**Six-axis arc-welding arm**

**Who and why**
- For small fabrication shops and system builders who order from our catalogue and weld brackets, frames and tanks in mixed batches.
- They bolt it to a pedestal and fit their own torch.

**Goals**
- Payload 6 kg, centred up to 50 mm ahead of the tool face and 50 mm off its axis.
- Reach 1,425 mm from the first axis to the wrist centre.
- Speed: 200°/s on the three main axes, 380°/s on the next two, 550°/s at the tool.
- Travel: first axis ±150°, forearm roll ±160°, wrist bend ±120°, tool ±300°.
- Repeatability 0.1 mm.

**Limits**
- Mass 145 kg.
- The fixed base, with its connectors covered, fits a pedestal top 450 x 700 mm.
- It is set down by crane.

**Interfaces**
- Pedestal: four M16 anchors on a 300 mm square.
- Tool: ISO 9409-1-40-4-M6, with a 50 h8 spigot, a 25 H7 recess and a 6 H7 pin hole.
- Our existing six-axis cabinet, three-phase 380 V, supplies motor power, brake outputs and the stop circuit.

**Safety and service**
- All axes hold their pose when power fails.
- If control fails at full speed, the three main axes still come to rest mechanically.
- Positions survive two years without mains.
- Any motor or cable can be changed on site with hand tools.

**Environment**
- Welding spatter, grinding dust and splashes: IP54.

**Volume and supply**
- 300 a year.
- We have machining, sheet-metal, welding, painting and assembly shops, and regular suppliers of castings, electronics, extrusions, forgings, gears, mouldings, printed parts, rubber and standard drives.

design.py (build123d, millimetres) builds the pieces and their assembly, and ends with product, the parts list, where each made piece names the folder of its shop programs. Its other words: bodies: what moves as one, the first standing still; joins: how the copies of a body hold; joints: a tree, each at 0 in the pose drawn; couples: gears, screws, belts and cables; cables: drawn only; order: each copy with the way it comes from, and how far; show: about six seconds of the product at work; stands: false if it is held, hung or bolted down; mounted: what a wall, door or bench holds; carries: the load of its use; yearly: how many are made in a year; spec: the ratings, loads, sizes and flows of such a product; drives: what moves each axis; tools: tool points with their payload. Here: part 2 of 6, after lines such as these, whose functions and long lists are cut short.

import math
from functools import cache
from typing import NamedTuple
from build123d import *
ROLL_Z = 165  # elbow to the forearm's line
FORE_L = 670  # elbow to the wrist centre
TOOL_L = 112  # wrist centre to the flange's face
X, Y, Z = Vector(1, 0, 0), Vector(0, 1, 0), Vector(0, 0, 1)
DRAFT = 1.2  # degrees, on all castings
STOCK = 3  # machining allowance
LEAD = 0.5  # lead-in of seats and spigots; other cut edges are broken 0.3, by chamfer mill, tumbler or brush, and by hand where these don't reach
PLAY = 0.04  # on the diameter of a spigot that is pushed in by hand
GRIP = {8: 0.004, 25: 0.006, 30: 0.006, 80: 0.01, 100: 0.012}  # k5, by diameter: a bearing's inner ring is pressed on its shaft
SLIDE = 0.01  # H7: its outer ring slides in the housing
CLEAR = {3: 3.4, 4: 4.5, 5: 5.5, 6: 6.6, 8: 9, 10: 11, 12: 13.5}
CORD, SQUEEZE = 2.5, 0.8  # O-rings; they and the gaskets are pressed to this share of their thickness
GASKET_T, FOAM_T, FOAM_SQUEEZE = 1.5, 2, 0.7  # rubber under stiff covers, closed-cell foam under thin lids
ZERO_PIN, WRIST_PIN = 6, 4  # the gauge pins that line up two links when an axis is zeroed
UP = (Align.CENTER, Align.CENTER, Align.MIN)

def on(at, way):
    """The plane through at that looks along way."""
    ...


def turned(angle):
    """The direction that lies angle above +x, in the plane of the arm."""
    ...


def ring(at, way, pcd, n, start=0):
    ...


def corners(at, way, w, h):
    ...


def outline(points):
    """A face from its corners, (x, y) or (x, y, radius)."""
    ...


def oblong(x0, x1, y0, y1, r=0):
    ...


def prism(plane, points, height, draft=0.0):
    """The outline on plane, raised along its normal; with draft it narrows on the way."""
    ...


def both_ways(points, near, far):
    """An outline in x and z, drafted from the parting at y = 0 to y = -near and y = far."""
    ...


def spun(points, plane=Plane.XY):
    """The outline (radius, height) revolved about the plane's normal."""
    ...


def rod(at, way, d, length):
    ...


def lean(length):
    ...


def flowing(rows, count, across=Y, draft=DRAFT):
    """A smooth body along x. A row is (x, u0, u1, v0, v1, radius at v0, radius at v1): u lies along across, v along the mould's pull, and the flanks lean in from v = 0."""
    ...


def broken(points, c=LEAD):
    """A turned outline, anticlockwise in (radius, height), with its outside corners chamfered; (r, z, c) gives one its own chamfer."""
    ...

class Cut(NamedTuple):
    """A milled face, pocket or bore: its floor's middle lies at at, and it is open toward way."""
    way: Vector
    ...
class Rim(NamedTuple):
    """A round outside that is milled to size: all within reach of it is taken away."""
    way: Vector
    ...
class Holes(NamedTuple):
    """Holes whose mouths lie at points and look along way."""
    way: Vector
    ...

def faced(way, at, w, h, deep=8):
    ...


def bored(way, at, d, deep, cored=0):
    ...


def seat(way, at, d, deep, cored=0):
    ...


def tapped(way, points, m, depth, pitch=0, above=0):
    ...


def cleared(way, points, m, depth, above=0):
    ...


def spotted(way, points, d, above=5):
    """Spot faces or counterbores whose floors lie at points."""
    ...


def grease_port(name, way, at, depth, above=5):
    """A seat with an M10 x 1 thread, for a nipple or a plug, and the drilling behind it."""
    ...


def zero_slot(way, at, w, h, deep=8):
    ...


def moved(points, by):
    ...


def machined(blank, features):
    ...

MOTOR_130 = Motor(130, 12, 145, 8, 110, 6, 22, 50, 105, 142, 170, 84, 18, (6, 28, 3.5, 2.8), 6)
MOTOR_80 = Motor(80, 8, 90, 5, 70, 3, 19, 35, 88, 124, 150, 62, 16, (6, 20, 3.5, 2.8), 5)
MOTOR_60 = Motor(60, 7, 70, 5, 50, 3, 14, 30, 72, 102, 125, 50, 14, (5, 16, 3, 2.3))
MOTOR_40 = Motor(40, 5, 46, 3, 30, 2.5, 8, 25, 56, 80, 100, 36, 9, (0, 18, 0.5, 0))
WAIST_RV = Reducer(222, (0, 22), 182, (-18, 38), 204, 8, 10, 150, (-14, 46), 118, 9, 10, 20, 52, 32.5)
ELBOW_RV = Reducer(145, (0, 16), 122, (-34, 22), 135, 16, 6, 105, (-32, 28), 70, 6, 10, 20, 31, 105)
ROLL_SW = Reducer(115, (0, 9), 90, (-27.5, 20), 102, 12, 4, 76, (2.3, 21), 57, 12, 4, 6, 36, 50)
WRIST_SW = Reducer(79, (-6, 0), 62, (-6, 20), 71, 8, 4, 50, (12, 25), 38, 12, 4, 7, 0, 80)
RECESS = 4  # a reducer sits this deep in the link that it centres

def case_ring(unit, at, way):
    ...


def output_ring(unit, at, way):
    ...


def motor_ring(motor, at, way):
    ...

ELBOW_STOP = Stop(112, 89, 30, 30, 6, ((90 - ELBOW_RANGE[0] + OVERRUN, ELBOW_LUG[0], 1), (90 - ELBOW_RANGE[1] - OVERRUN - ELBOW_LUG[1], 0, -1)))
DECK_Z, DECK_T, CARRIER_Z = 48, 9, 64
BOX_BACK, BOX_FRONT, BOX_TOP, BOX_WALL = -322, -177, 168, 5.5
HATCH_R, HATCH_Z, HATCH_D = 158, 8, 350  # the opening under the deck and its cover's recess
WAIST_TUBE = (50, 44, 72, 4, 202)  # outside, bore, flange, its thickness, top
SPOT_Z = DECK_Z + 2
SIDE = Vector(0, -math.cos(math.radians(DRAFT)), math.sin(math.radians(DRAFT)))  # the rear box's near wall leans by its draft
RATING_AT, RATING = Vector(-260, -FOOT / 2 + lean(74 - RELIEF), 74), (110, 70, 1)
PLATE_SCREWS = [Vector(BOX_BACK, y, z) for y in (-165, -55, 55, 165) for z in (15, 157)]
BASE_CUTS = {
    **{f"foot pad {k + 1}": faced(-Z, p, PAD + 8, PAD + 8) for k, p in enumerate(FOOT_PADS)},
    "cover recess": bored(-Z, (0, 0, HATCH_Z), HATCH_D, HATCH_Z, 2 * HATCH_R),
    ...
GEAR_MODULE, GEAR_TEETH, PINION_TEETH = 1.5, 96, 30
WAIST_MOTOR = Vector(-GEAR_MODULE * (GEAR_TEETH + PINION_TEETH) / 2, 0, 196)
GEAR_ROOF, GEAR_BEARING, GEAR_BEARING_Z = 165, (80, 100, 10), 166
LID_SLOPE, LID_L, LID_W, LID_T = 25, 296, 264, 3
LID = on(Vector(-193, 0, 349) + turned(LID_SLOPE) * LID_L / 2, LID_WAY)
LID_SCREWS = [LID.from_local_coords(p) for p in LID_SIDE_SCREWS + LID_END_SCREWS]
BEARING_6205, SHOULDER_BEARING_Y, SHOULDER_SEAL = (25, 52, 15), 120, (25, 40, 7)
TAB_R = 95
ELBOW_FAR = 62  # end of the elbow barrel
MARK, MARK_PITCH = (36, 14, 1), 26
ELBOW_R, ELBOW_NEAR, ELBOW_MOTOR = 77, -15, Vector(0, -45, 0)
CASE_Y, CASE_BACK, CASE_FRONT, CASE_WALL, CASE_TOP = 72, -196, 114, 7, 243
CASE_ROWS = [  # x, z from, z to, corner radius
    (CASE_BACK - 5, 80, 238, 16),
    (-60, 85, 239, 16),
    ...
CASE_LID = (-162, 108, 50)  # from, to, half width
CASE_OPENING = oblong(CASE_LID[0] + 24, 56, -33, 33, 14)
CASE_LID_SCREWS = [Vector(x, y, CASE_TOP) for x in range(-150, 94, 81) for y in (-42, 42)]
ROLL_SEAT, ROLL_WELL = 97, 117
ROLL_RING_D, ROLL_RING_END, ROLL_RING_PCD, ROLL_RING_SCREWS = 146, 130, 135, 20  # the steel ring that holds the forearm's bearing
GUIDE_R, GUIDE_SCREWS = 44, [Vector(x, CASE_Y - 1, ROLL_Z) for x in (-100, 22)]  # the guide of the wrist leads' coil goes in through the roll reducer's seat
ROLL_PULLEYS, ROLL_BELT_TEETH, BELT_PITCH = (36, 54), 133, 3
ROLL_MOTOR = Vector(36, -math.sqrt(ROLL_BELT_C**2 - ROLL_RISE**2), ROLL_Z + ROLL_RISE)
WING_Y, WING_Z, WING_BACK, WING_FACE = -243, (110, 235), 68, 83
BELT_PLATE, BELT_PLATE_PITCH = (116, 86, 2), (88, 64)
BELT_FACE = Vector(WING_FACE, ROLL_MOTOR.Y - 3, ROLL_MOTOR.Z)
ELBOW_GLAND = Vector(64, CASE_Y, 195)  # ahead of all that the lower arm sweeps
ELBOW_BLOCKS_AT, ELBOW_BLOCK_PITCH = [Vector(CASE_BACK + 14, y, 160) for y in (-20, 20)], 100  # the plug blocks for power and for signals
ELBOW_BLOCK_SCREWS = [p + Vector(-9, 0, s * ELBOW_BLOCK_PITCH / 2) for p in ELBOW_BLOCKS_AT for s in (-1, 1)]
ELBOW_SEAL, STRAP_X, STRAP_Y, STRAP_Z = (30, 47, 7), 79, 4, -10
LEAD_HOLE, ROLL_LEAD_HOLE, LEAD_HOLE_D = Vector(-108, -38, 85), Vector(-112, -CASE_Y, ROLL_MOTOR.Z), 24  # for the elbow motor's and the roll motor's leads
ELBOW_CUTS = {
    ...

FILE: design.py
    "index": Holes(X, [(STRAP_X, ELBOW_FAR - 4, 0)], 3.3, 1),
    "front strap screw": tapped(X, [(STRAP_X, STRAP_Y, STRAP_Z)], 5, 10),
    "feeder face": faced(-X, (CASE_BACK, 0, 160), 2 * CASE_Y + 10, 170),
    "feeder threads": tapped(-X, corners((CASE_BACK, 0, 160), -X, 90, 100), 6, 12),
    "plug block screw seats": spotted(-X, ELBOW_BLOCK_SCREWS, 8),
    "plug block screws": cleared(-X, ELBOW_BLOCK_SCREWS, 4, 10),
    "roll motor face": Cut(-X, ROLL_MOTOR - Y * 14, 112, 112, 9, 8),
    **{f"motor screw slot {k + 1}": Cut(-X, p + X * 9, 10.4, 6.4, 3.2, 9) for k, p in enumerate(motor_ring(MOTOR_60, ROLL_MOTOR, X))},
    "box seat": Cut(-X, (WING_BACK, -226, sum(WING_Z) / 2), 50, 146, 9, 8),
    "rear strap seat": Cut(-X, (-STRAP_X, 2, -5), 44, 42, 7, 56),
    "rear strap screw": tapped(-X, [(-STRAP_X, STRAP_Y, STRAP_Z)], 5, 10),
    "lid face": faced(Z, ((CASE_LID[0] + CASE_LID[1]) / 2, 0, CASE_TOP), CASE_LID[1] - CASE_LID[0] + 20, 2 * CASE_LID[2] + 16),
    "lid screws": tapped(Z, CASE_LID_SCREWS, 5, 9),
    "grommet seat": spotted(-Z, [LEAD_HOLE], 32, 4),
    "lead hole": Holes(-Z, [LEAD_HOLE], LEAD_HOLE_D, 11),
    **grease_port("grease outlet", turned(30), turned(30) * (ELBOW_R - 3) + Y * 20, 20),
}


@cache
def elbow_body():
    far, near = ELBOW_FAR + STOCK, ELBOW_MOTOR.Y - STOCK
    with BuildPart() as wing:
        add(prism(on((0, -50, 0), -Y), oblong(WING_BACK - 5.5, WING_BACK + 13, WING_Z[0] - 4, WING_Z[1] + 1), -WING_Y - 50, DRAFT))
        fillet([e for e in wing.edges().group_by(Axis.Y)[0] if e.length < 20], 10)
    with BuildPart() as case:
        add(prism(on((0, -40, 0), -Y), oblong(ROLL_MOTOR.X - 6, WING_FACE + 5.5, ROLL_MOTOR.Z - 49, ROLL_MOTOR.Z + 49), 158, DRAFT))
        fillet([e for e in case.edges().group_by(Axis.Y)[0] if e.length < 70], 20)
    with BuildPart() as body:
        add(flowing([(x, z0, z1, -CASE_Y, CASE_Y, r, r) for x, z0, z1, r in CASE_ROWS], 20, Z))
        add(both_ways(oblong(CASE_LID[0] - 3, CASE_LID[1] + 3, 205, CASE_TOP + 4, 3), CASE_LID[2] + 2, CASE_LID[2] + 2))
        add(spun([(0, near), (55, near), (56.5, ELBOW_NEAR, 3), (ELBOW_R - lean(-ELBOW_NEAR), ELBOW_NEAR, 4), (ELBOW_R, 0), (ELBOW_R - lean(far), far), (0, far)], on((0, 0, 0), Y)))
        add(both_ways([(-68, 20), (68, 20), (52, 72, 26), (104, 104), (104, 116), (-86, 116), (-86, 90), (-54, 74, 20)], -ELBOW_NEAR - 3, ELBOW_FAR - 18))  # the neck
        add(both_ways(oblong(-STRAP_X - 3.5, STRAP_X + 3.5, -24, 13, 3), 5, far - 0.5))  # ribs for the cover's straps
        add(prism(on(ELBOW_GLAND - Y * CASE_Y, Y), oblong(-34, 34, -34, 34, 9), CASE_Y, DRAFT))  # pad for the conduit's gland
        stop, inner, outer = ELBOW_STOP, ELBOW_STOP.r - 17, ELBOW_STOP.r + 17
        horn = [(stop.foot(k, r), 2) for k, r in ((0, inner), (0, outer), (1, outer), (1, inner))]
        add(stop.abutment(Vector(), horn, 0))
        root = [stop.foot(0, 58), stop.foot(0, outer - 3), stop.foot(1, outer - 3), turned(232) * 98, turned(256) * 70]
        add(prism(on((0, 0, 0), Y), [(p.X, -p.Z, r) for p, r in zip(root, (2, 2, 2, 30, 2))], ELBOW_FAR, DRAFT))
        add(wing.part)
        add(case.part)
    return body.part


@cache
def elbow_room():
    """The housing's inside, open at the top and the front, and the belt's way into the wing"""
    y = CASE_Y - CASE_WALL
    rows = [(x, z0 + CASE_WALL + 1, z1 - CASE_WALL, -y, y, r - CASE_WALL, r - CASE_WALL) for x, z0, z1, r in ((ELBOW_BLOCKS_AT[0].X, *CASE_ROWS[0][1:]), *CASE_ROWS[1:3], (ROLL_SEAT - 26, *CASE_ROWS[3][1:]))]
    with BuildPart() as room:
        add(flowing(rows, 14, Z))
        add(prism(Plane.XY.offset(220), CASE_OPENING, 35))
        add(spun([(0, 60), (42, 60), (42, ROLL_SEAT + STOCK), (ROLL_WELL / 2 - STOCK, ROLL_SEAT + STOCK, 2), (ROLL_WELL / 2 - STOCK, CASE_FRONT + 12), (0, CASE_FRONT + 12)], on((0, 0, ROLL_Z), X)))
        add(prism(on((0, -30, 0), -Y), oblong(ROLL_MOTOR.X + 10, ROLL_MOTOR.X + 29, ROLL_Z - 30, ROLL_Z + 40, 5), 75))
        add([rod(p, X, 16, 20) for p in ELBOW_CUTS["feeder threads"].points], mode=Mode.SUBTRACT)  # bosses keep the feeder's threads blind
        add([rod(p, -Z, 13, 16) for p in CASE_LID_SCREWS[:6]], mode=Mode.SUBTRACT)  # and the lid's
        add([rod((p.X, GUIDE_R, p.Z), Y, 14, CASE_Y - GUIDE_R) for p in GUIDE_SCREWS], mode=Mode.SUBTRACT)  # bosses for the coil's guide
    return room.part


@cache
def elbow_well():
    """The elbow reducer's grease room"""
    r = ELBOW_RV.body_d / 2 - STOCK
    return spun([(0, 1), (r - 1.5, 1, 6), (r, ELBOW_FAR + STOCK + 1), (0, ELBOW_FAR + STOCK + 1)], on((0, 0, 0), Y))


def make_elbow_housing():
    return machined(elbow_body() - elbow_room() - elbow_well(), ELBOW_CUTS)


# ---------------------------------------------------------------- forearm: origin on the roll axis, over the elbow
FORE_SEAT, FORE_FLANGE, FORE_FLANGE_D, FORE_PCD = ROLL_RING_END + 2, 19, 144, 119
FORE_FLOOR, ROLL_DISC = FORE_SEAT + 8, 132  # the roll flange lies in a recess of the forearm's
TUBE_D, TUBE_BORE, FORE_SPIGOT = 106, 90, 96
FRAME_X, FRAME_R, FRAME_Y, FRAME_EDGE = 352, 55.5, 65, 14  # the wrist frame's rear centre, half height, half width
GAP_X, GAP_Y = 558, 45.5
BELT_FLOOR, BELT_POCKET_R = 53, 41
WRIST_PULLEY, WRIST_BELTS = 30, (150, 200)  # teeth; the bend's belt and the flange's
WRIST_MOTOR_X = [FORE_L - (teeth - WRIST_PULLEY) * BELT_PITCH / 2 for teeth in WRIST_BELTS]
MOTOR_PLATE, MOTOR_PLATE_PITCH = (56, 81, 3), (34, 71)
COVER_PITCH_R = 47.5
COVER_SCREWS = [*((x, s * COVER_PITCH_R) for x in range(FRAME_X, FORE_L, 102) for s in (-1, 1)), (FORE_L + COVER_PITCH_R, 0), (FRAME_X - COVER_PITCH_R, 0)]
SCALE_AT = Vector(FORE_L + FRAME_R - 3, -54, 0)
BEND_PIN = turned(30) * COVER_PITCH_R  # from the wrist centre, with the wrist straight
FORE_CUTS = {
    "flange face": faced(-X, (FORE_SEAT, 0, 0), FORE_FLANGE_D + 14, FORE_FLANGE_D + 14),
    "flange rim": Rim(-X, (FORE_SEAT + FORE_FLANGE + 7, 0, 0), FORE_FLANGE_D, 18, FORE_FLANGE + 7),
    "recess": bored(-X, (FORE_FLOOR, 0, 0), ROLL_DISC + 1, FORE_FLOOR - FORE_SEAT, TUBE_BORE - 4),
    "spigot seat": seat(-X, (FORE_FLOOR + 6, 0, 0), FORE_SPIGOT, 6, TUBE_BORE - 4),
    "screw face": Rim(-X, (FORE_SEAT + FORE_FLANGE + 8, 0, 0), TUBE_D + 2, 25, 8),
    "flange screws": cleared(-X, ring((FORE_FLOOR, 0, 0), X, FORE_PCD, 8, 22.5), 6, FORE_SEAT + FORE_FLANGE + 1 - FORE_FLOOR),
    "scale seat": Cut(-Y, (SCALE_AT.X + 10, 1 - GAP_Y, 0), 20, 56, 7, FRAME_Y + 1 - GAP_Y),
    "scale screws": tapped(X, [SCALE_AT + Z * s * MARK_PITCH / 2 for s in (-1, 1)], 3, 6),
    "zero slot": zero_slot(-X, (FORE_SEAT + 8, CASE_Y + 3, 0), 12, ZERO_PIN),
    "zero pin hole": Holes(-Y, [BEND_PIN + Vector(FORE_L, -FRAME_Y, 0)], WRIST_PIN, FRAME_Y + 1 - GAP_Y, "ream"),
}
for side, way, motor_x in (("near", -Y, WRIST_MOTOR_X[0]), ("far", Y, WRIST_MOTOR_X[1])):
    middle, length = (FRAME_X + FORE_L) / 2, FORE_L - FRAME_X
    FORE_CUTS |= {
        f"{side} cover face": faced(way, X * middle + way * FRAME_Y, length + 2 * FRAME_R + 10, 2 * FRAME_R + 6),
        f"{side} belt pocket": Cut(way, X * middle + way * BELT_FLOOR, length + 2 * BELT_POCKET_R, 2 * BELT_POCKET_R, BELT_POCKET_R, FRAME_Y - BELT_FLOOR),
        f"{side} cheek bore": seat(way, X * FORE_L + way * (GAP_Y - 1), WRIST_SW.body_d, BELT_FLOOR + 1 - GAP_Y),
        f"{side} cheek screws": tapped(way, case_ring(WRIST_SW, X * FORE_L + way * BELT_FLOOR, way), WRIST_SW.screw, 10),
        f"{side} plate screws": tapped(way, corners(X * motor_x + way * BELT_FLOOR, way, *MOTOR_PLATE_PITCH), 4, 9),
        f"{side} cover screws": tapped(way, [Vector(x, 0, z) + way * FRAME_Y for x, z in COVER_SCREWS], 4, 7),
    }


@cache
def forearm_body():
    wide, back, tube = FRAME_Y + 5, FORE_SEAT - 5, TUBE_D / 2
    with BuildPart() as frame:
        add(prism(on((0, wide, 0), -Y), oblong(FRAME_X - FRAME_R, FORE_L + FRAME_R, -FRAME_R, FRAME_R, FRAME_R), 2 * wide))
        fillet(frame.edges().group_by(Axis.Y)[0] + frame.edges().group_by(Axis.Y)[-1], FRAME_EDGE)
    with BuildPart() as body:
        add(frame.part)
        front = FORE_SEAT + FORE_FLANGE + 4
        add(spun([(0, back), (FORE_FLANGE_D / 2 + 2.5, back), (FORE_FLANGE_D / 2 + 2.5, front - 2), (tube, front, 3), (tube, 262, 300), (FRAME_R - 1.5, 325), (FRAME_R - 1.5, FRAME_X), (0, FRAME_X)], on((0, 0, 0), X)))
        for way in (Z, -Z):
            add(prism(on((0, 0, 0), way), oblong(GAP_X, FORE_L + 90, -GAP_Y, GAP_Y, 12), 70, -DRAFT), mode=Mode.SUBTRACT)
    return body.part


@cache
def forearm_room():
    """The tube's bore, the motor room and its windows"""
    with BuildPart() as room:
        add(prism(on((FRAME_X - 6, 0, 0), X), oblong(-46, 46, -FRAME_R + 8, FRAME_R - 8, 8), GAP_X - FRAME_X - 2))
        add(rod((FORE_SEAT - 12, 0, 0), X, TUBE_BORE, FRAME_X + 12 - FORE_SEAT))
        for x in WRIST_MOTOR_X:
            add(prism(on((x, 80, 0), -Y), oblong(-25, 25, -31, 31, 5), 160))
    return room.part


def make_forearm():
    return machined(forearm_body() - forearm_room(), FORE_CUTS)


# ---------------------------------------------------------------- forearm side cover: origin under the wrist centre on its joint face, outward along +z
COVER_R, COVER_LIP, COVER_H, COVER_WALL = 52.5, 4, 19, 3.5
COVER_CUTS = {
    "joint face": faced(-Z, ((FRAME_X - FORE_L) / 2, 0, 0), FORE_L - FRAME_X + 2 * COVER_R + 10, 2 * COVER_R + 10),
    "screw seats": spotted(Z, [(x - FORE_L, z, COVER_LIP - 0.5) for x, z in COVER_SCREWS], 9, COVER_H),
    "screws": cleared(Z, [(x - FORE_L, z, COVER_LIP - 0.5) for x, z in COVER_SCREWS], 4, COVER_LIP - 0.4),
}


@cache
def side_cover_body():
    low, length = -2, FORE_L - FRAME_X
    half = [(0, COVER_H - COVER_WALL), (32, COVER_H - COVER_WALL, 5), (41.5, low), (COVER_R, low), (COVER_R - 0.3, COVER_LIP, 2), (43.5, COVER_LIP + 0.5, 3), (34.5, COVER_H, 8), (0, COVER_H)]
    with BuildPart() as body:
        add(prism(on((-length, 0, 0), X), [*half[1:-1], *[(-p[0], *p[1:]) for p in half[-2:0:-1]]], length))
        for x, way in ((0, -Y), (-length, Y)):
            revolve(Plane(origin=(x, 0, 0), x_dir=way, z_dir=way.cross(Z)) * outline(half), Axis((x, 0, 0), Z), 180)
    return body.part


def make_side_cover():
    return machined(side_cover_body(), COVER_CUTS)


# ---------------------------------------------------------------- wrist body: origin at the wrist centre, x toward the tool
WRIST_R, WRIST_Y, WRIST_END, SQUARE, SQUARE_T, SQUARE_PITCH = 50, 43, 64, 86, 14, 70
BEND_FACE = BELT_FLOOR - WRIST_SW.out[1]  # the bend reducer's output face lies this far to the near side
HUB_BORE, HUB_FLANGE, HUB_PCD, HUB_SEAT = 46, 61, 53, 37
SLEEVE_D, SLEEVE_T = 34, 6
SLEEVE_TOP = WRIST_END - RECESS  # one bore centres the sleeve and, over it, the flange's reducer
SLEEVE_SEAT = SLEEVE_TOP - SLEEVE_T
WRIST_CUTS = {
    "near face": faced(-Y, (7, -WRIST_Y, 0), 130, 110),
    "reducer well": bored(-Y, (0, -BEND_FACE - RECESS, 0), WRIST_SW.body_d + 3, WRIST_Y - BEND_FACE - RECESS),
    "output seat": seat(-Y, (0, -BEND_FACE, 0), WRIST_SW.out_d, RECESS),
    "output screws": cleared(-Y, output_ring(WRIST_SW, (0, -BEND_FACE, 0), -Y), WRIST_SW.out_screw, 8),
    "far face": faced(Y, (7, WRIST_Y, 0), 130, 110),
    "hub recess": bored(Y, (0, HUB_SEAT, 0), HUB_FLANGE + 0.6, WRIST_Y - HUB_SEAT),
    "hub bore": seat(Y, (0, 7 - BEND_FACE, 0), HUB_BORE, HUB_SEAT + BEND_FACE - 7),
    "hub screws": tapped(Y, ring((0, HUB_SEAT, 0), Y, HUB_PCD, 6, 30), 3, 8),
    "end face": faced(X, (WRIST_END, 0, 0), SQUARE + 12, SQUARE + 12),
    "sleeve recess": seat(X, (SLEEVE_SEAT, 0, 0), WRIST_SW.flange_d, WRIST_END - SLEEVE_SEAT),
    "sleeve bore": seat(X, (14, 0, 0), SLEEVE_D, SLEEVE_SEAT - 14),
    "reducer screws": tapped(X, case_ring(WRIST_SW, (SLEEVE_SEAT, 0, 0), X), WRIST_SW.screw, 9.5),
    "cap screws": tapped(X, corners((WRIST_END, 0, 0), X, SQUARE_PITCH, SQUARE_PITCH), 4, 9),
    **grease_port("grease plug", Z, Vector(17, 0, WRIST_R - 1), 36),
    "zero pin hole": Holes(-Y, [BEND_PIN - Y * WRIST_Y], WRIST_PIN, 5, "ream"),
    "index": Holes(-Y, [(SCALE_AT.X - FORE_L + 3, -WRIST_Y, 0)], 2, 0.5),
}


@cache
def wrist_body():
    wide, end = WRIST_Y + 2, WRIST_END + 3.5
    with BuildPart() as body:
        add(spun([(0, -wide), (WRIST_R - lean(wide), -wide, 4), (WRIST_R, 0), (WRIST_R - lean(wide), wide, 4), (0, wide)], on((0, 0, 0), Y)))
        add(both_ways(oblong(20, WRIST_END - 8, -39, 39), wide - 0.5, wide - 0.5))
        add(both_ways(oblong(WRIST_END - SQUARE_T - 1, end, -SQUARE / 2 - 0.5, SQUARE / 2 + 0.5), wide, wide) & prism(on((0, 0, 0), X), oblong(-wide, wide, -SQUARE / 2 - 0.6, SQUARE / 2 + 0.6, 10), 80))
        add(spun([(0, 30), (12, 30), (11, WRIST_R + 1.5, 1), (0, WRIST_R + 1.5)], on((17, 0, 0), Z)))
        for way, floor, r in ((Y, 1, HUB_BORE / 2 - STOCK), (-Y, BEND_FACE + RECESS + STOCK, WRIST_SW.body_d / 2 - 1.5)):
            add(spun([(0, floor), (r - lean(2 * (wide - floor)), floor, 3), (r, wide + 1), (0, wide + 1)], on((0, 0, 0), way)), mode=Mode.SUBTRACT)
    return body.part


def make_wrist_body():
    return machined(wrist_body(), WRIST_CUTS)


# ---------------------------------------------------------------- octagonal motor covers: origin on the rim, closed end toward +z
SHELL, MOULD_DRAFT = 3, 0.6
SHELL_BLEND, LOUVRE_WALL, LOUVRE_EDGE = SHELL / 2, 2.4, 0.8  # inside corners are rounded with half the wall
SHUT_OFF = 4  # degrees that the louvres' mouths, the notch and the straps' knees lean, where the mould's halves meet
SHOULDER_COVER = (164, 37, 103, (100, 48, 24, 12))  # across flats, corner, height, louvres: length, pitch, width, height
ELBOW_COVER, ELBOW_COVER_Y = (136, 34, 160, (68, 27, 13, 7)), -62


def octagon(flats, corner, r):
    a, b = flats / 2, flats / 2 - corner
    return [(x, y, r) for x, y in ((a, -b), (a, b), (b, a), (-b, a), (-a, b), (-a, -b), (-b, -a), (b, -a))]


def motor_section(motor):
    """The square body with its corners cut back for the screws."""
    return octagon(motor.square, motor.square - math.sqrt(2) * (motor.pcd / 2 - 0.8 * motor.screw - 2.1), 2)


def stack(rows):
    """A body through flat sections, each (z, x from, x to, y from, y to)."""
    return Solid.make_loft([Plane.XY.offset(z) * outline(oblong(*sides)).outer_wire() for z, *sides in rows], ruled=True)


def shut_off(height):
    return height * math.tan(math.radians(SHUT_OFF))


def louvre(y, height, length, width, rise, wall=0):
    """A louvre that is open downward, or with wall the air's way through it."""
    x, y, run = length / 2 - wall, y - width / 2, (width - 3) / rise
    mouth, back = y - (SHELL_BLEND if wall else 0), y + width + 0.5 - wall * math.hypot(1, run)
    wedge = stack([(height + z, shut_off(z) - x, x - shut_off(z), mouth + shut_off(z), back - z * run) for z in (-SHELL - 2, rise - wall)])
    hips = wedge.edges().group_by(Axis.Z)[1].sort_by(Axis.Y)
    return wedge.fillet(LOUVRE_WALL / 2, hips[2:]) if wall else wedge.fillet(LOUVRE_EDGE, hips)


def shell_room(flats, corner, height, louvres):
    length, pitch, width, rise = louvres
    with BuildPart() as room:
        add(prism(Plane.XY.offset(-1), octagon(flats - 2 * SHELL, corner - 1.8, 3), height + 1 - SHELL, MOULD_DRAFT))
        fillet(room.edges().group_by(Axis.Z)[-1], SHELL_BLEND)
        add([louvre(y, height, length, width, rise, LOUVRE_WALL) for y in (-pitch, 0, pitch)])
    return room.part


def shell_body(flats, corner, height, louvres):
    length, pitch, width, rise = louvres
    with BuildPart() as body:
        add(prism(Plane.XY, octagon(flats, corner, 5), height, MOULD_DRAFT))
        fillet(body.edges().group_by(Axis.Z)[-1], 3)
        add([louvre(y, height, length, width, rise) for y in (-pitch, 0, pitch)])
        top = body.faces().filter_by(Plane.XY).filter_by_position(Axis.Z, height - 0.1, height + 0.1)[0]
        fillet([edge for root in top.inner_wires() for edge in root.edges()], SHELL_BLEND)
    return body.part


def make_shoulder_cover():
    with BuildPart() as cover:
        with BuildSketch():
            Circle(TAB_R + 1)
            with PolarLocations(TAB_R, 4):
                RectangleRounded(22, 44, 4)
            with PolarLocations(TAB_R + 10, 4):
                SlotOverall(20 + CLEAR[5], CLEAR[5], mode=Mode.SUBTRACT)  # the screws' slots
        extrude(amount=SHELL)
        add(shell_body(*SHOULDER_COVER))
        flange = cover.faces().filter_by(Plane.XY).sort_by(Axis.Z)[1]
        fillet(flange.inner_wires()[0].edges(), SHELL_BLEND)
        add(shell_room(*SHOULDER_COVER), mode=Mode.SUBTRACT)
    return cover.part


NOTCH_W, NOTCH_H, NOTCH_Y = 88, 48, 48


def cover_notch():
    """Where the elbow cover passes under the housing."""
    top, foot = NOTCH_W / 2, NOTCH_W / 2 + shut_off(NOTCH_H + 1)
    return prism(on((0, ELBOW_COVER[0], 0), -Y), [(-foot, -1), (foot, -1), (top, NOTCH_H, 8), (-top, NOTCH_H, 8)], ELBOW_COVER[0] - NOTCH_Y)


STRAP_KNEE = 17


def cover_straps(side):
    """A strap that reaches the barrel, and the gap under its knee."""
    wall, reach, inner, outer = ELBOW_COVER[0] / 2 - 2, STRAP_Y - ELBOW_COVER_Y, STRAP_X, STRAP_X + SHELL
    knee, root = (15 - shut_off(z) for z in (STRAP_KNEE, STRAP_KNEE + 3))
    strap = [(-reach - 9, inner, outer, 14.2), (6 - reach, inner, outer, 14.4), (0, inner - 0.6, outer + 0.6, 15), (STRAP_KNEE, wall, wall + 3.4, knee), (STRAP_KNEE + 3, wall - 0.3, wall + 1, root)]
    gap = [(0, wall, inner, 15), (STRAP_KNEE, wall, wall + 0.4, knee)]
    return [stack([(z, *sorted((side * x0, side * x1)), STRAP_Z - half, STRAP_Z + half) for z, x0, x1, half in rows]) for rows in (strap, gap)]


def cover_ribs():
    """They end a millimetre from the motor's brake, which takes a push on the cover off the straps"""
    edge, wall, top = MOTOR_80.square / 2 + 1, ELBOW_COVER[0] / 2 - SHELL, ELBOW_COVER[2] - SHELL + 0.5
    return [stack([(z, x - half, x + half, *sorted((s * (edge + 0.7 - half), s * wall))) for z, half in ((95, 0.5), (top, 1.1))]) for x in (-10, 10) for s in (-1, 1)]


def make_elbow_cover():
    with BuildPart() as cover:
        add(shell_body(*ELBOW_COVER))
        add(shell_room(*ELBOW_COVER), mode=Mode.SUBTRACT)
        add(cover_notch(), mode=Mode.SUBTRACT)
        add([cover_straps(side)[0] for side in (-1, 1)])
        add(cover_ribs())
        add(prism(on((-100, STRAP_Z, ELBOW_COVER_Y - STRAP_Y), X), [(-3, -12), (3, -12), (2.75, 2.75, 2.6), (-2.75, 2.75, 2.6)], 200), mode=Mode.SUBTRACT)  # open slots, which need no slide
    return cover.part


# ---------------------------------------------------------------- turned pieces: outlines in (radius, height)
def lathed(points, features=None):
    with BuildPart() as piece:
        with BuildSketch(Plane.XZ):
            Polygon(*points, align=None)
        revolve(axis=Axis.Z)
        for feature in (features or {}).values():
            add(feature.solids(), mode=Mode.SUBTRACT)
    return piece.part


def slip(d):
    """Radius of a spigot that is pushed into a bore d; a large one has more play."""
    return (d - (PLAY if d < 95 else 2 * PLAY)) / 2


def inner_seat(bearing):
    """Radius of the seat for a bearing's inner ring."""
    return (bearing[0] + GRIP[bearing[0]]) / 2


def outer_seat(bearing):
    """Radius of the seat for its outer ring."""
    return (bearing[1] + SLIDE) / 2


TUBE_RING_Z, TUBE_SPIGOT, TUBE_TRACK = CARRIER_Z + 8, CARRIER_Z + 20, (WAIST_MOTOR.Z - 12, WAIST_TUBE[4])  # an O-ring seals its spigot in the reducer's bore; the lip seal runs at its top
TUBE_GROOVE = (WAIST_RV.bore - 2 * SQUEEZE * CORD, TUBE_RING_Z - 1.7, TUBE_RING_Z + 1.7)
WAIST_TUBE_LINE = broken([(WAIST_TUBE[1] / 2, SPOT_Z - WAIST_TUBE[3], 0.3), (WAIST_TUBE[2] / 2, SPOT_Z - WAIST_TUBE[3]), (WAIST_TUBE[2] / 2, SPOT_Z), (slip(WAIST_RV.bore), SPOT_Z), (slip(WAIST_RV.bore), TUBE_SPIGOT),
                          (slip(WAIST_TUBE[0]), TUBE_SPIGOT + 2), (slip(WAIST_TUBE[0]), WAIST_TUBE[4], 1), (WAIST_TUBE[1] / 2, WAIST_TUBE[4], 1)])
WAIST_TUBE_CUTS = {"screws": cleared(-Z, moved(BASE_CUTS["tube screws"].points, Z * -WAIST_TUBE[3]), 4, WAIST_TUBE[3] + 1)}


def make_waist_tube():
    with BuildPart() as tube:
        add(lathed(WAIST_TUBE_LINE, WAIST_TUBE_CUTS))
        add(spun(oblong(TUBE_GROOVE[0] / 2, WAIST_RV.bore, *TUBE_GROOVE[1:])), mode=Mode.SUBTRACT)
    return tube.part


BACKLASH, PRESSURE_ANGLE = 0.03, 20  # off each gear; together 0.04 mm at full reach
GEAR_Z, GEAR_W, GEAR_WEB, GEAR_PILOT, GEAR_BORE, GEAR_PCD = 146, 16, 12, (75, 3), 56, 66
GEAR_TIP, PINION_TIP = (GEAR_MODULE * (teeth + 2) / 2 for teeth in (GEAR_TEETH, PINION_TEETH))
GEAR_SEAT = (inner_seat(GEAR_BEARING), GEAR_BEARING_Z - GEAR_Z, GEAR_BEARING_Z + GEAR_BEARING[2] - GEAR_Z)  # the bearing's: radius, from, to

GEAR_LINE = broken([(GEAR_PILOT[0] / 2, 0), (GEAR_TIP, 0), (GEAR_TIP, GEAR_W), (42.5, GEAR_W), (42.5, GEAR_SEAT[1]), GEAR_SEAT[:2], GEAR_SEAT[::2], (37.4, GEAR_SEAT[2]), (37.4, GEAR_WEB),
                    (GEAR_BORE / 2, GEAR_WEB), (GEAR_BORE / 2, GEAR_PILOT[1]), (GEAR_PILOT[0] / 2, GEAR_PILOT[1])])
GEAR_CUTS = {"screws": cleared(Z, ring((0, 0, GEAR_WEB), Z, GEAR_PCD, 6), 5, GEAR_WEB + 1)}
PINION_W, PINION_L, PINION_HUB = 20, 41, 36
PINION_LINE = broken([(MOTOR_130.shaft / 2, 0), (PINION_TIP, 0), (PINION_TIP, PINION_W), (PINION_HUB / 2, PINION_W), (PINION_HUB / 2, PINION_L), (MOTOR_130.shaft / 2, PINION_L)])
WASHER_T = 3
WASHER_LINE = broken(oblong(CLEAR[6] / 2, 15, 0, WASHER_T, 0.3))


def half_tooth(r, pitch_r, teeth):
    """Half the angle that an involute tooth takes up at radius r."""
    alpha = math.radians(PRESSURE_ANGLE)
    beta = math.acos(min(pitch_r * math.cos(alpha) / r, 1))
    return math.pi / 2 / teeth - BACKLASH / 2 / pitch_r + math.tan(alpha) - alpha - math.tan(beta) + beta


def toothing(teeth, width):
    """The gaps between a spur gear's teeth, as one ring; a tooth lies on +x."""
    pitch_r = GEAR_MODULE * teeth / 2
    radii = [pitch_r + GEAR_MODULE * f for f in (-1.25, -0.7, 0, 0.6, 1.2)]
    flank = lambda k, side: [Vector(r, 0).rotate(Axis.Z, 360 * k / teeth + side * math.degrees(half_tooth(r, pitch_r, teeth))) for r in radii]
    edges = []
    for k in range(teeth):
        rising, falling = flank(k, -1), flank(k, 1)
        edges += [Edge.make_spline(rising), Edge.make_line(rising[-1], falling[-1]), Edge.make_spline(falling[::-1]), Edge.make_line(falling[0], flank(k + 1, -1)[0])]
    return Solid.extrude(Face(Wire.make_circle(pitch_r + 3 * GEAR_MODULE), [Wire(edges)]), Z * width)


def hub_keyway(motor, length):
    return prism(Plane.XY.offset(-1), oblong(0, motor.shaft / 2 + motor.key[3], -motor.key[0] / 2, motor.key[0] / 2), length + 2)


def make_waist_gear():
    with BuildPart() as gear:
        add(lathed(GEAR_LINE, GEAR_CUTS))
        add(toothing(GEAR_TEETH, GEAR_W), mode=Mode.SUBTRACT)
    return gear.part


def make_waist_pinion():
    with BuildPart() as pinion:
        add(lathed(PINION_LINE))
        add(toothing(PINION_TEETH, PINION_W), mode=Mode.SUBTRACT)
        add(hub_keyway(MOTOR_130, PINION_L), mode=Mode.SUBTRACT)
    return pinion.part


def make_pinion_washer():
    return lathed(WASHER_LINE)


COUPLING_D, COUPLING_L = 40, 66
COUPLING_LINE = broken(oblong(MOTOR_130.shaft / 2, COUPLING_D / 2, 0, COUPLING_L, 0.8))
COUPLING_CUTS = {"set screws": tapped(X, [(COUPLING_D / 2, 0, z) for z in (23, 55)], 6, 9)}


def make_shoulder_coupling():
    with BuildPart() as sleeve:
        add(lathed(COUPLING_LINE, COUPLING_CUTS))
        add(hub_keyway(MOTOR_130, COUPLING_L), mode=Mode.SUBTRACT)
    return sleeve.part


def keyseat(d, z, key):
    """A shaft's keyway on +x, for key (width, length, depth, ...)."""
    return Cut(X, (d / 2 - key[2], 0, z), key[0], key[1], key[0] / 2, key[2])


SHAFT_FROM, SHAFT_NECK, SHAFT_TO, SHAFT_END_D, SHAFT_KEY = 0, 28, 172, 20, MOTOR_80.key
SHAFT_COLLAR = SHOULDER_BEARING_Y + BEARING_6205[2]
SHAFT_GROOVE = (23.9, SHOULDER_BEARING_Y - 1.3, SHOULDER_BEARING_Y)  # DIN 471, 25 x 1.2
SHAFT_TRACK, SHAFT_SEAT = (102, 116), 2 * inner_seat(BEARING_6205)  # the seal runs here
SHAFT_LINE = broken([(0, SHAFT_FROM), (slip(MOTOR_130.shaft), SHAFT_FROM), (slip(MOTOR_130.shaft), SHAFT_NECK), (12, SHAFT_NECK + 2), (12, SHAFT_TRACK[0] - 2), (SHAFT_SEAT / 2, SHAFT_TRACK[0]), (SHAFT_SEAT / 2, SHAFT_COLLAR), (15, SHAFT_COLLAR),
                     (15, SHAFT_COLLAR + 6), (slip(SHAFT_END_D), SHAFT_COLLAR + 6), (slip(SHAFT_END_D), SHAFT_TO), (0, SHAFT_TO)])
SHAFT_CUTS = {"coupling keyway": keyseat(MOTOR_130.shaft, SHAFT_FROM + 13, SHAFT_KEY), "reducer keyway": keyseat(SHAFT_END_D, SHAFT_TO - 16, SHAFT_KEY), "end thread": tapped(Z, [(0, 0, SHAFT_TO)], 6, 14)}


def make_shoulder_shaft():
    with BuildPart() as shaft:
        add(lathed(SHAFT_LINE, SHAFT_CUTS))
        add(spun(oblong(SHAFT_GROOVE[0] / 2, BEARING_6205[0], *SHAFT_GROOVE[1:])), mode=Mode.SUBTRACT)
    return shaft.part


# The forearm hangs on a crossed roller bearing, which takes three quarters of its tilting moment off the reducer's own: that is 320 N m in work and 1,250 when the elbow hits a buffer,
# and the bearing's static rating is 2,850. So that the two don't fight, the spacer is faced to suit, the hub is clocked true, and the ring centres itself before it is screwed down.
# Ring and flange each nip their side of the bearing by 0.02.
ROLL_BEARING = (100, 125, 13)
ROLL_FACE, ROLL_TOP, ROLL_TUBE = ROLL_SEAT + ROLL_SW.out[1], FORE_FLOOR + 4, (27, 23, 45, 3, 42)  # tube: outside, bore, flange, its thickness, rear end
ROLL_PILOT, ROLL_BOSS, ROLL_HUB_PCD = 44, 68, 82  # the recess in the reducer's output; the hub's spigot
ROLL_WEB, ROLL_CLAMP = ROLL_FACE + 2, CASE_FRONT + ROLL_BEARING[2]  # where the hub's web starts, and where it and the bearing end
ROLL_SPACER_LINE = broken([(18.25, ROLL_FACE - RECESS + 0.2), (slip(ROLL_PILOT), ROLL_FACE - RECESS + 0.2), (slip(ROLL_PILOT), ROLL_FACE), (ROLL_SW.out_d / 2, ROLL_FACE), (ROLL_SW.out_d / 2, ROLL_WEB),
                           (slip(ROLL_PILOT), ROLL_WEB), (slip(ROLL_PILOT), ROLL_CLAMP), (18.25, ROLL_CLAMP)])
ROLL_SPACER_CUTS = {"output screws": cleared(Z, output_ring(ROLL_SW, (0, 0, ROLL_WEB), Z), ROLL_SW.out_screw, ROLL_WEB + 1 - ROLL_FACE)}
ROLL_HUB_LINE = broken([(ROLL_SW.body_d / 2 + 1, CASE_FRONT - 3), (54, CASE_FRONT - 3), (54, CASE_FRONT), (inner_seat(ROLL_BEARING), CASE_FRONT), (inner_seat(ROLL_BEARING), ROLL_CLAMP), (slip(ROLL_BOSS), ROLL_CLAMP),
                        (slip(ROLL_BOSS), ROLL_CLAMP + RECESS), (ROLL_PILOT / 2, ROLL_CLAMP + RECESS), (ROLL_PILOT / 2, ROLL_WEB), (ROLL_SW.body_d / 2 + 1, ROLL_WEB)])
ROLL_HUB_CUTS = {
    "counterbores": spotted(Z, output_ring(ROLL_SW, (0, 0, ROLL_CLAMP + 2), Z), 7.5, RECESS - 2),
    "output screws": cleared(Z, output_ring(ROLL_SW, (0, 0, ROLL_CLAMP + 2), Z), ROLL_SW.out_screw, ROLL_CLAMP + 3 - ROLL_WEB),
    "flange screws": tapped(Z, ring((0, 0, ROLL_CLAMP), Z, ROLL_HUB_PCD, 12), 5, ROLL_CLAMP + 2 - ROLL_WEB),
}
ROLL_RING_LINE = broken([(outer_seat(ROLL_BEARING), CASE_FRONT), (ROLL_RING_D / 2, CASE_FRONT), (ROLL_RING_D / 2, ROLL_RING_END), (ROLL_WELL / 2, ROLL_RING_END), (ROLL_WELL / 2, ROLL_CLAMP, 0.3), (outer_seat(ROLL_BEARING), ROLL_CLAMP)])
ROLL_RING_BOLTS = ring((0, 0, CASE_FRONT + 10), Z, ROLL_RING_PCD, ROLL_RING_SCREWS, 180 / ROLL_RING_SCREWS)
ROLL_RING_CUTS = {"counterbores": spotted(Z, ROLL_RING_BOLTS, 7.5, ROLL_RING_END - CASE_FRONT - 10), "screws": cleared(Z, ROLL_RING_BOLTS, 4, 11),
                  "zero slot": zero_slot(Z, (CASE_Y + 3, 0, ROLL_RING_END - 8), 12, ZERO_PIN)}
ROLL_FLANGE_LINE = broken([(ROLL_BOSS / 2, ROLL_CLAMP), (54, ROLL_CLAMP), (54, ROLL_RING_END + 1), (ROLL_DISC / 2, ROLL_RING_END + 1), (ROLL_DISC / 2, FORE_FLOOR), (slip(FORE_SPIGOT), FORE_FLOOR),
                           (slip(FORE_SPIGOT), ROLL_TOP), (ROLL_TUBE[0] / 2, ROLL_TOP), (ROLL_TUBE[0] / 2, ROLL_CLAMP + 7), (ROLL_BOSS / 2, ROLL_CLAMP + 7)])
ROLL_HUB_BOLTS = moved(ROLL_HUB_CUTS["flange screws"].points, Z * 9)
ROLL_FLANGE_CUTS = {
    "counterbores": spotted(Z, ROLL_HUB_BOLTS, 9.5, ROLL_TOP - ROLL_CLAMP - 9),
    "hub screws": cleared(Z, ROLL_HUB_BOLTS, 5, 10),
    "forearm screws": tapped(Z, ring((0, 0, FORE_FLOOR), Z, FORE_PCD, 8, 22.5), 6, FORE_FLOOR + 1.5 - ROLL_RING_END),
    "tube screws": tapped(Z, ring((0, 0, ROLL_TOP), Z, 37, 3), 3, 7.5),
}
ROLL_TUBE_LINE = broken([(ROLL_TUBE[1] / 2, ROLL_TUBE[4], 0.8), (ROLL_TUBE[0] / 2 - 0.05, ROLL_TUBE[4]), (ROLL_TUBE[0] / 2 - 0.05, ROLL_TOP), (ROLL_TUBE[2] / 2, ROLL_TOP), (ROLL_TUBE[2] / 2, ROLL_TOP + ROLL_TUBE[3]), (ROLL_TUBE[1] / 2, ROLL_TOP + ROLL_TUBE[3], 1)])
ROLL_TUBE_CUTS = {"screws": cleared(Z, moved(ROLL_FLANGE_CUTS["tube screws"].points, Z * ROLL_TUBE[3]), 3, ROLL_TUBE[3] + 1)}


def make_roll_spacer():
    return lathed(ROLL_SPACER_LINE, ROLL_SPACER_CUTS)


def make_roll_hub():
    return lathed(ROLL_HUB_LINE, ROLL_HUB_CUTS)


def make_roll_ring():
    return lathed(ROLL_RING_LINE, ROLL_RING_CUTS)


def make_roll_flange():
    return lathed(ROLL_FLANGE_LINE, ROLL_FLANGE_CUTS)


def make_roll_tube():
    return lathed(ROLL_TUBE_LINE, ROLL_TUBE_CUTS)


# The wrist's pieces are measured from the wrist centre.
BEARING_698, BEARING_6806 = (8, 19, 6), (30, 42, 7)
MITRE_BACK, MITRE_COLLAR, PULLEY_AT, MITRE_SHAFT, CHEEK_BEARING = 27, 58, 59.5, (12, 74), 47
MITRE_SEAL, MITRE_SEAL_Z = (8, 16, 7), MITRE_COLLAR - BEARING_698[2] - LEAD  # behind the cross shaft's outer bearing: it keeps the gears' grease from the flange's belt
CHEEK_TOP = BELT_FLOOR - WRIST_SW.flange[0]
END_PLAY = 0.5  # beside the cheek bearing's outer ring, which floats: the bend reducer alone places the wrist along its axis


def bearing_bore(end, *shoulder):
    """From end inward: the seats of the two 698 bearings and the shoulder between them."""
    r, w = outer_seat(BEARING_698), BEARING_698[2]
    return [(r, end), (r, MITRE_COLLAR - w), *(shoulder or [(8.25, MITRE_COLLAR - w, 0.2)]), (8.25, MITRE_BACK + w, 0.2), (r, MITRE_BACK + w), (r, MITRE_BACK)]


MITRE_TRACK = (MITRE_SEAL_Z - MITRE_SEAL[2], MITRE_SEAL_Z)
MITRE_SEAL_SEAT = [(MITRE_SEAL[1] / 2, MITRE_SEAL_Z + LEAD, 0.4), (MITRE_SEAL[1] / 2, MITRE_TRACK[0]), (6.5, MITRE_TRACK[0], 0.2), (6.5, MITRE_BACK + 8, 0.2), (8.25, MITRE_BACK + 8)]
BEND_HUB_LINE = broken([(slip(HUB_BORE), MITRE_BACK), (slip(HUB_BORE), HUB_SEAT), (HUB_FLANGE / 2, HUB_SEAT), (HUB_FLANGE / 2, WRIST_Y), (16.75, WRIST_Y), (16.75, CHEEK_BEARING, 0.3), (inner_seat(BEARING_6806), CHEEK_BEARING),
                        (inner_seat(BEARING_6806), MITRE_COLLAR), *bearing_bore(MITRE_COLLAR, *MITRE_SEAL_SEAT)])
BEND_HUB_CUTS = {"screws": cleared(Z, ring((0, 0, WRIST_Y), Z, HUB_PCD, 6, 30), 3, WRIST_Y - HUB_SEAT + 1)}
BEARING_CAP_LINE = broken([(outer_seat(BEARING_6806), CHEEK_BEARING), (slip(WRIST_SW.body_d), CHEEK_BEARING), (slip(WRIST_SW.body_d), BELT_FLOOR), (WRIST_SW.flange_d / 2, BELT_FLOOR), (WRIST_SW.flange_d / 2, CHEEK_TOP),
                           (19, CHEEK_TOP), (19, CHEEK_BEARING + BEARING_6806[2] + END_PLAY, 0.3), (outer_seat(BEARING_6806), CHEEK_BEARING + BEARING_6806[2] + END_PLAY)])
BEARING_CAP_CUTS = {"screws": cleared(Z, case_ring(WRIST_SW, (0, 0, CHEEK_TOP), Z), WRIST_SW.screw, CHEEK_TOP - BELT_FLOOR + 1)}
SLEEVE_LINE = broken([(slip(SLEEVE_D), MITRE_BACK), (slip(SLEEVE_D), SLEEVE_SEAT), (slip(WRIST_SW.flange_d), SLEEVE_SEAT), (slip(WRIST_SW.flange_d), SLEEVE_TOP), *bearing_bore(SLEEVE_TOP)])
SLEEVE_CUTS = {"screws": cleared(Z, case_ring(WRIST_SW, (0, 0, SLEEVE_TOP), Z), WRIST_SW.screw, SLEEVE_T + 1)}
MITRE_R, FLAT_X = BEARING_698[0] / 2, BEARING_698[0] / 2 - MOTOR_40.key[2]
MITRE_END, MITRE_JOURNAL = MITRE_R - 0.01, inner_seat(BEARING_698)  # gear and pulley slide on, the bearings are pressed on
MITRE_SHAFT_LINE = broken([(0, MITRE_SHAFT[0]), (MITRE_END, MITRE_SHAFT[0]), (MITRE_END, MITRE_BACK - 0.5), (MITRE_JOURNAL, MITRE_BACK), (MITRE_JOURNAL, MITRE_COLLAR), (5.5, MITRE_COLLAR), (5.5, PULLEY_AT), (MITRE_END, PULLEY_AT),
                           (MITRE_END, MITRE_SHAFT[1]), (0, MITRE_SHAFT[1])], 0.3)
MITRE_SHAFT_CUTS = {"gear flat": Cut(X, (FLAT_X, 0, MITRE_SHAFT[0] + 4), 18, 19, 3, 2), "pulley flat": Cut(X, (FLAT_X, 0, PULLEY_AT + 11), 18, 20, 3, 2),
                    "end thread": tapped(Z, [(0, 0, MITRE_SHAFT[1])], 4, 8)}


def make_bend_hub():
    return lathed(BEND_HUB_LINE, BEND_HUB_CUTS)


def make_bearing_cap():
    return lathed(BEARING_CAP_LINE, BEARING_CAP_CUTS)


def make_bearing_sleeve():
    return lathed(SLEEVE_LINE, SLEEVE_CUTS)


def make_mitre_shaft():
    return lathed(MITRE_SHAFT_LINE, MITRE_SHAFT_CUTS)


FLANGE_SEAT = SLEEVE_TOP - WRIST_SW.flange[0]
FLANGE_FACE, TOOL_D, TOOL_SEAL, CAP_END, SQUARE_R = FLANGE_SEAT + WRIST_SW.out[1], 56, (56, 70, 8), 105, 10
CAP_BORE = (WRIST_SW.flange_d + 0.1) / 2
CAP_LINE = broken([(CAP_BORE, WRIST_END, 0.3), (57.5, WRIST_END, 0), (57.5, WRIST_END + SQUARE_T, 0), (SQUARE / 2 - 0.5, WRIST_END + SQUARE_T), (SQUARE / 2 - 0.5, CAP_END, 1), (TOOL_D / 2 + 1, CAP_END), (TOOL_D / 2 + 1, CAP_END - 2),
                   (TOOL_SEAL[1] / 2, CAP_END - 2), (TOOL_SEAL[1] / 2, FLANGE_SEAT + 6, 1), (CAP_BORE, FLANGE_SEAT + 6)])
CAP_CUTS = {"screws": cleared(Z, corners((0, 0, WRIST_END + SQUARE_T), Z, SQUARE_PITCH, SQUARE_PITCH), 4, SQUARE_T + 1),
            "zero pin hole": Holes(Z, [(38.5, 0, CAP_END)], WRIST_PIN, 5, "ream")}
CAP_SQUARE = oblong(-SQUARE / 2, SQUARE / 2, -SQUARE / 2, SQUARE / 2, SQUARE_R)
# The tool face is ISO 9409-1-40-4-M6: four M6 on 40, a 50 h8 spigot, a 25 H7 recess and a 6 H7 pin hole
TOOL_SPIGOT, TOOL_RECESS = 49.98, (25, 6)  # the recess's diameter and depth; the spigot is as long
TOOL_STEP = TOOL_L - TOOL_RECESS[1]
TOOL_LINE = broken([(0, FLANGE_FACE), (WRIST_SW.out_d / 2, FLANGE_FACE), (WRIST_SW.out_d / 2, FLANGE_FACE - RECESS), (TOOL_D / 2, FLANGE_FACE - RECESS), (TOOL_D / 2, TOOL_STEP, 1), (TOOL_SPIGOT / 2, TOOL_STEP),
                    (TOOL_SPIGOT / 2, TOOL_L), (TOOL_RECESS[0] / 2, TOOL_L), (TOOL_RECESS[0] / 2, TOOL_STEP), (0, TOOL_STEP)])
TOOL_TRACK = (CAP_END - 11, CAP_END - 2)  # the seal runs here
TOOL_BOLTS = [output_ring(WRIST_SW, (0, 0, FLANGE_FACE + 7), Z)[k] for k in (2, 3, 5, 6, 8, 9)]  # the six of twelve that keep clear of the tool's threads and pin
TOOL_CUTS = {
    "counterbores": spotted(Z, TOOL_BOLTS, 7.5, TOOL_L - FLANGE_FACE - 7),
    "output screws": cleared(Z, TOOL_BOLTS, WRIST_SW.out_screw, 8),
    "tool threads": tapped(Z, ring((0, 0, TOOL_L), Z, 40, 4, 45), 6, 9),
    "pin hole": Holes(Z, ring((0, 0, TOOL_L), Z, 40, 1), 6, 8, "ream"),
}


def make_flange_cap():
    with BuildPart() as cap:
        add(lathed(CAP_LINE, CAP_CUTS))
        add(prism(Plane.XY, CAP_SQUARE, TOOL_L), mode=Mode.INTERSECT)
    return cap.part


def make_tool_flange():
    return lathed(TOOL_LINE, TOOL_CUTS)


# ---------------------------------------------------------------- printed guides for the cables that twist
GUIDE_WALL, LINER_PLAY, LINER_BARB, LINER_SLIT = 2, 0.2, 0.8, 6


def make_waist_liner():
    """It covers both mouths of the steel tube. It is slit, to be sprung over the trunks and to let its barb pass."""
    r, low, top = WAIST_TUBE[1] / 2 - LINER_PLAY, SPOT_Z - WAIST_TUBE[3], WAIST_TUBE[4]
    barb = WAIST_TUBE[1] / 2 + LINER_BARB
    with BuildPart() as liner:
        add(spun([(r - GUIDE_WALL, low - 4, 1.5), (r - 0.2, low - 4), (barb, low - 1), (barb, low - LINER_PLAY), (r, low - LINER_PLAY), (r, top), (WAIST_TUBE[0] / 2, top), (WAIST_TUBE[0] / 2, top + 6, 1), (r - GUIDE_WALL, top + 6, 4)]))
        with Locations((0, r, low - 5)):
            Box(LINER_SLIT, 12, top + 12 - low, align=UP, mode=Mode.SUBTRACT)
    return liner.part


COIL_R, GUIDE_BACK, GUIDE_SPIDER = 32, -94, 4  # the leads are clipped to the spider at the guide's rear end
GUIDE_CONE, GUIDE_END, WHEEL_GUARD_R = (4, 20), 66, 32  # it narrows to a guard round the roll wheel, which is open toward the belt
BELT_WINDOW = (11, 20)  # from the axis, and long; it runs straight across, so the guard's lips are blunt
LEAD_CLIP_REACH, INSERT = 10, (5, 6, 10)  # the inserts' thread, hole and length


def make_coil_guide():
    """Along the roll axis; +x is the far side."""
    inner, back = GUIDE_R - GUIDE_WALL, GUIDE_BACK - GUIDE_SPIDER
    with BuildPart() as guide:
        with BuildSketch(Plane.XY.offset(back)):
            Circle(COIL_R - 5)
            with PolarLocations(0, 2):
                Rectangle(2 * inner + 1, 12)
                Rectangle(12, 2 * inner + 1)
            with PolarLocations(COIL_R - LEAD_CLIP_REACH, 4):
                Circle(CLEAR[4] / 2, mode=Mode.SUBTRACT)
            Circle(14, mode=Mode.SUBTRACT)
        extrude(amount=GUIDE_SPIDER)
        add(spun([(inner, back, 0.8), (GUIDE_R, back, 0.8), (GUIDE_R, GUIDE_CONE[0] + 0.7, 6), (WHEEL_GUARD_R + GUIDE_WALL, GUIDE_CONE[1] + 0.7, 4), (WHEEL_GUARD_R + GUIDE_WALL, GUIDE_END), (WHEEL_GUARD_R, GUIDE_END),
                  (WHEEL_GUARD_R, GUIDE_CONE[1], 6), (inner, GUIDE_CONE[0], 4)]))
        add(prism(on((0, GUIDE_R, 0), -Y), oblong(-GUIDE_R, -BELT_WINDOW[0], GUIDE_END - BELT_WINDOW[1], GUIDE_END + 5, 3), 2 * GUIDE_R), mode=Mode.SUBTRACT)
        for p in GUIDE_SCREWS:
            boss = on((GUIDE_R, 0, p.X), -X)
            add(prism(boss, centred(14, 12, 2), GUIDE_R - WHEEL_GUARD_R - 0.3))
            add(rod(boss.origin, -X, INSERT[1], INSERT[2] + 0.5), mode=Mode.SUBTRACT)
    return guide.part


# ---------------------------------------------------------------- flat sheet
class Sheet(NamedTuple):
    t: float
    edge: list  # corners, or a diameter
    holes: list = []  # (x, y, diameter)
    windows: list = []  # outlines
    ticks: list = []  # engraved lines


def centred(w, h, r, x=0, y=0):
    return oblong(x - w / 2, x + w / 2, y - h / 2, y + h / 2, r)


def holes_in(plane, points, d):
    return [(q.X, q.Y, d) for q in (plane.to_local_coords(Vector(p)) for p in points)]


def flat(sheet):
    with BuildPart() as piece:
        with BuildSketch():
            add(outline(sheet.edge)) if isinstance(sheet.edge, list) else Circle(sheet.edge / 2)
            for x, y, d in sheet.holes:
                with Locations((x, y)):
                    Circle(d / 2, mode=Mode.SUBTRACT)
            for window in sheet.windows:
                add(outline(window), mode=Mode.SUBTRACT)
        extrude(amount=sheet.t)
        for (x0, y0), (x1, y1) in sheet.ticks:
            add(prism(Plane.XY.offset(sheet.t - 0.3), oblong(x0 - 0.1, x1 + 0.1, y0, y1), 1), mode=Mode.SUBTRACT)
    return piece.part


HATCH_FACE, REAR_FACE = on((0, 0, HATCH_Z), -Z), on((BOX_BACK, 0, 0), -X)
CASE_LID_FACE = on((0, 0, CASE_TOP), Z)
SOCKET_Y, SOCKET_Z, SOCKET_ROWS = 62, 112, 32
SOCKETS = [(-SOCKET_Y, 103), (SOCKET_Y, 83)]  # y and screw pitch of a size 16 B housing for power and a size 10 B for signals: neither cable fits the other's
BRACKET_SCREWS = [Vector(y, -76, 0) for y in (-24, 24)]
BOARD, BOARD_AT, BOARD_PITCH, STANDOFF = (92, 50, 1.6), (104, -55), (84, 42), 12
BOARD_PLUG_X, CELL_X, CELL_Y, HOLDER_PEGS = -34, 15, 11, 17  # the plug and two CR123A holders
BOARD_POSTS, CELL_WINDOW, CELL_COVER_PITCH = corners((0, 0, 0), Z, *BOARD_PITCH), (98, 54), (110, 44)  # the board comes out on its own cover
EARTH_STUD, EARTH_STUD_L, STANDOFF_D = Vector(-62, -55, 0), 20, 4.2
EARTH_SPACER = (6.4, 10, 10)  # bore, outside, length: the outer earth screw bears through it on the base's bare face, past plate and gasket
SOCKET_SCREWS = [p for y, pitch in SOCKETS for p in corners((y, -SOCKET_Z, 0), Z, pitch, SOCKET_ROWS)]
BOTTOM_COVER = Sheet(2, HATCH_D - 2, holes_in(HATCH_FACE, BASE_CUTS["cover screws"].points, CLEAR[5]))
CONNECTOR_PLATE = Sheet(6, oblong(-180, 180, -166, -6, 10), windows=[*(centred(pitch - 21, 36, 3, y, -SOCKET_Z) for y, pitch in SOCKETS), centred(*CELL_WINDOW, 3, *BOARD_AT)])
PLATE_TOP, PLATE_DEEP = Z * CONNECTOR_PLATE.t, CONNECTOR_PLATE.t + 2
CONNECTOR_CUTS = {
    "plate screws": cleared(Z, [REAR_FACE.to_local_coords(p) + PLATE_TOP for p in PLATE_SCREWS], 5, PLATE_DEEP),
    "earth bolt": Holes(Z, [REAR_FACE.to_local_coords(Vector(p)) + PLATE_TOP for p in BASE_CUTS["earth bolt"].points], EARTH_SPACER[1] + 0.5, PLATE_DEEP),
    "earth stud": Holes(Z, [EARTH_STUD + PLATE_TOP], 5, PLATE_DEEP),
    "socket screws": tapped(Z, moved(SOCKET_SCREWS, PLATE_TOP), 4, PLATE_DEEP),
    "bracket screws": tapped(Z, moved(BRACKET_SCREWS, PLATE_TOP), 5, PLATE_DEEP),
    "battery cover screws": tapped(Z, corners(Vector(BOARD_AT) + PLATE_TOP, Z, *CELL_COVER_PITCH), 4, PLATE_DEEP),
}
BATTERY_COVER = Sheet(3, centred(122, 66, 5), holes_in(Plane.XY, corners((0, 0, 0), Z, *CELL_COVER_PITCH), CLEAR[4]))
BATTERY_COVER_CUTS = {"standoffs": Holes(Z, moved(BOARD_POSTS, Z * BATTERY_COVER.t), STANDOFF_D, BATTERY_COVER.t + 2)}
TABLE_LID = Sheet(LID_T, centred(LID_L - 4, LID_W, 18, 1), holes_in(LID, LID_SCREWS, CLEAR[6]))
ELBOW_LID = Sheet(LID_T, oblong(*CASE_LID[:2], -CASE_LID[2], CASE_LID[2], 6), holes_in(CASE_LID_FACE, CASE_LID_SCREWS, CLEAR[5]))
BELT_COVER = Sheet(BELT_PLATE[2], [(x, y, 17 if x < 0 else 3) for x, y, _ in centred(*BELT_PLATE[:2], 0)], holes_in(on(BELT_FACE, X), ELBOW_CUTS["belt plate screws"].points, CLEAR[5]))
RATING_PLATE = Sheet(RATING[2], centred(*RATING[:2], 3), holes_in(on(RATING_AT, SIDE), BASE_CUTS["rating plate screws"].points, CLEAR[3]))
ZERO_MARK = Sheet(MARK[2], centred(*MARK[:2], 2), [(s * MARK_PITCH / 2, 0, CLEAR[3]) for s in (-1, 1)], ticks=[((3 * k, -2 if k == 0 else 2), (3 * k, 6)) for k in range(-2, 3)])
POINTER_TIP = (14, 28)  # across and along the shoulder's axis; it ends short of the barrel, to pass the buffers
POINTER = Sheet(MARK[2], [(-MARK[0] / 2, -MARK[1] / 2, 2), (MARK[0] / 2 - 1.5, -MARK[1] / 2, 2), (MARK[0] / 2 - 1.5, MARK[1] / 2 + 1, 2), (POINTER_TIP[0] + MARK[0] / 2, POINTER_TIP[1] - 7, 2),
                          (POINTER_TIP[0] + MARK[0] / 2, POINTER_TIP[1], 2), (POINTER_TIP[0] - MARK[0] / 2, POINTER_TIP[1], 2), (-MARK[0] / 2, MARK[1] / 2, 2)],
                ZERO_MARK.holes, ticks=[tuple((x + POINTER_TIP[0], y + POINTER_TIP[1] - MARK[1] / 2) for x, y in tick) for tick in ZERO_MARK.ticks])
WRIST_PLATE = Sheet(MOTOR_PLATE[2], centred(*MOTOR_PLATE[:2], 4), [(0, 0, MOTOR_40.pilot + 0.3)],
                    [centred(CLEAR[4] + 4, CLEAR[4], CLEAR[4] / 2, p.X, p.Y) for p in corners((0, 0, 0), Z, *MOTOR_PLATE_PITCH)])  # the slots tension the belt
WRIST_PLATE_CUTS = {"motor screws": tapped(Z, motor_ring(MOTOR_40, Z * WRIST_PLATE.t, Z), MOTOR_40.screw, WRIST_PLATE.t + 2)}
GASKET = Sheet(GASKET_T, oblong(FRAME_X - FORE_L - COVER_R, COVER_R, -COVER_R, COVER_R, COVER_R), [(x - FORE_L, z, 4.3) for x, z in COVER_SCREWS],
               [oblong(FRAME_X - FORE_L - BELT_POCKET_R, BELT_POCKET_R, -BELT_POCKET_R, BELT_POCKET_R, BELT_POCKET_R)])
BOARD_SHEET = Sheet(BOARD[2], centred(*BOARD[:2], 0), holes_in(Plane.XY, corners((0, 0, 0), Z, *BOARD_PITCH) + corners((CELL_X, 0, 0), Z, HOLDER_PEGS, 2 * CELL_Y), 3.2))


def make_bottom_cover():
    return flat(BOTTOM_COVER)
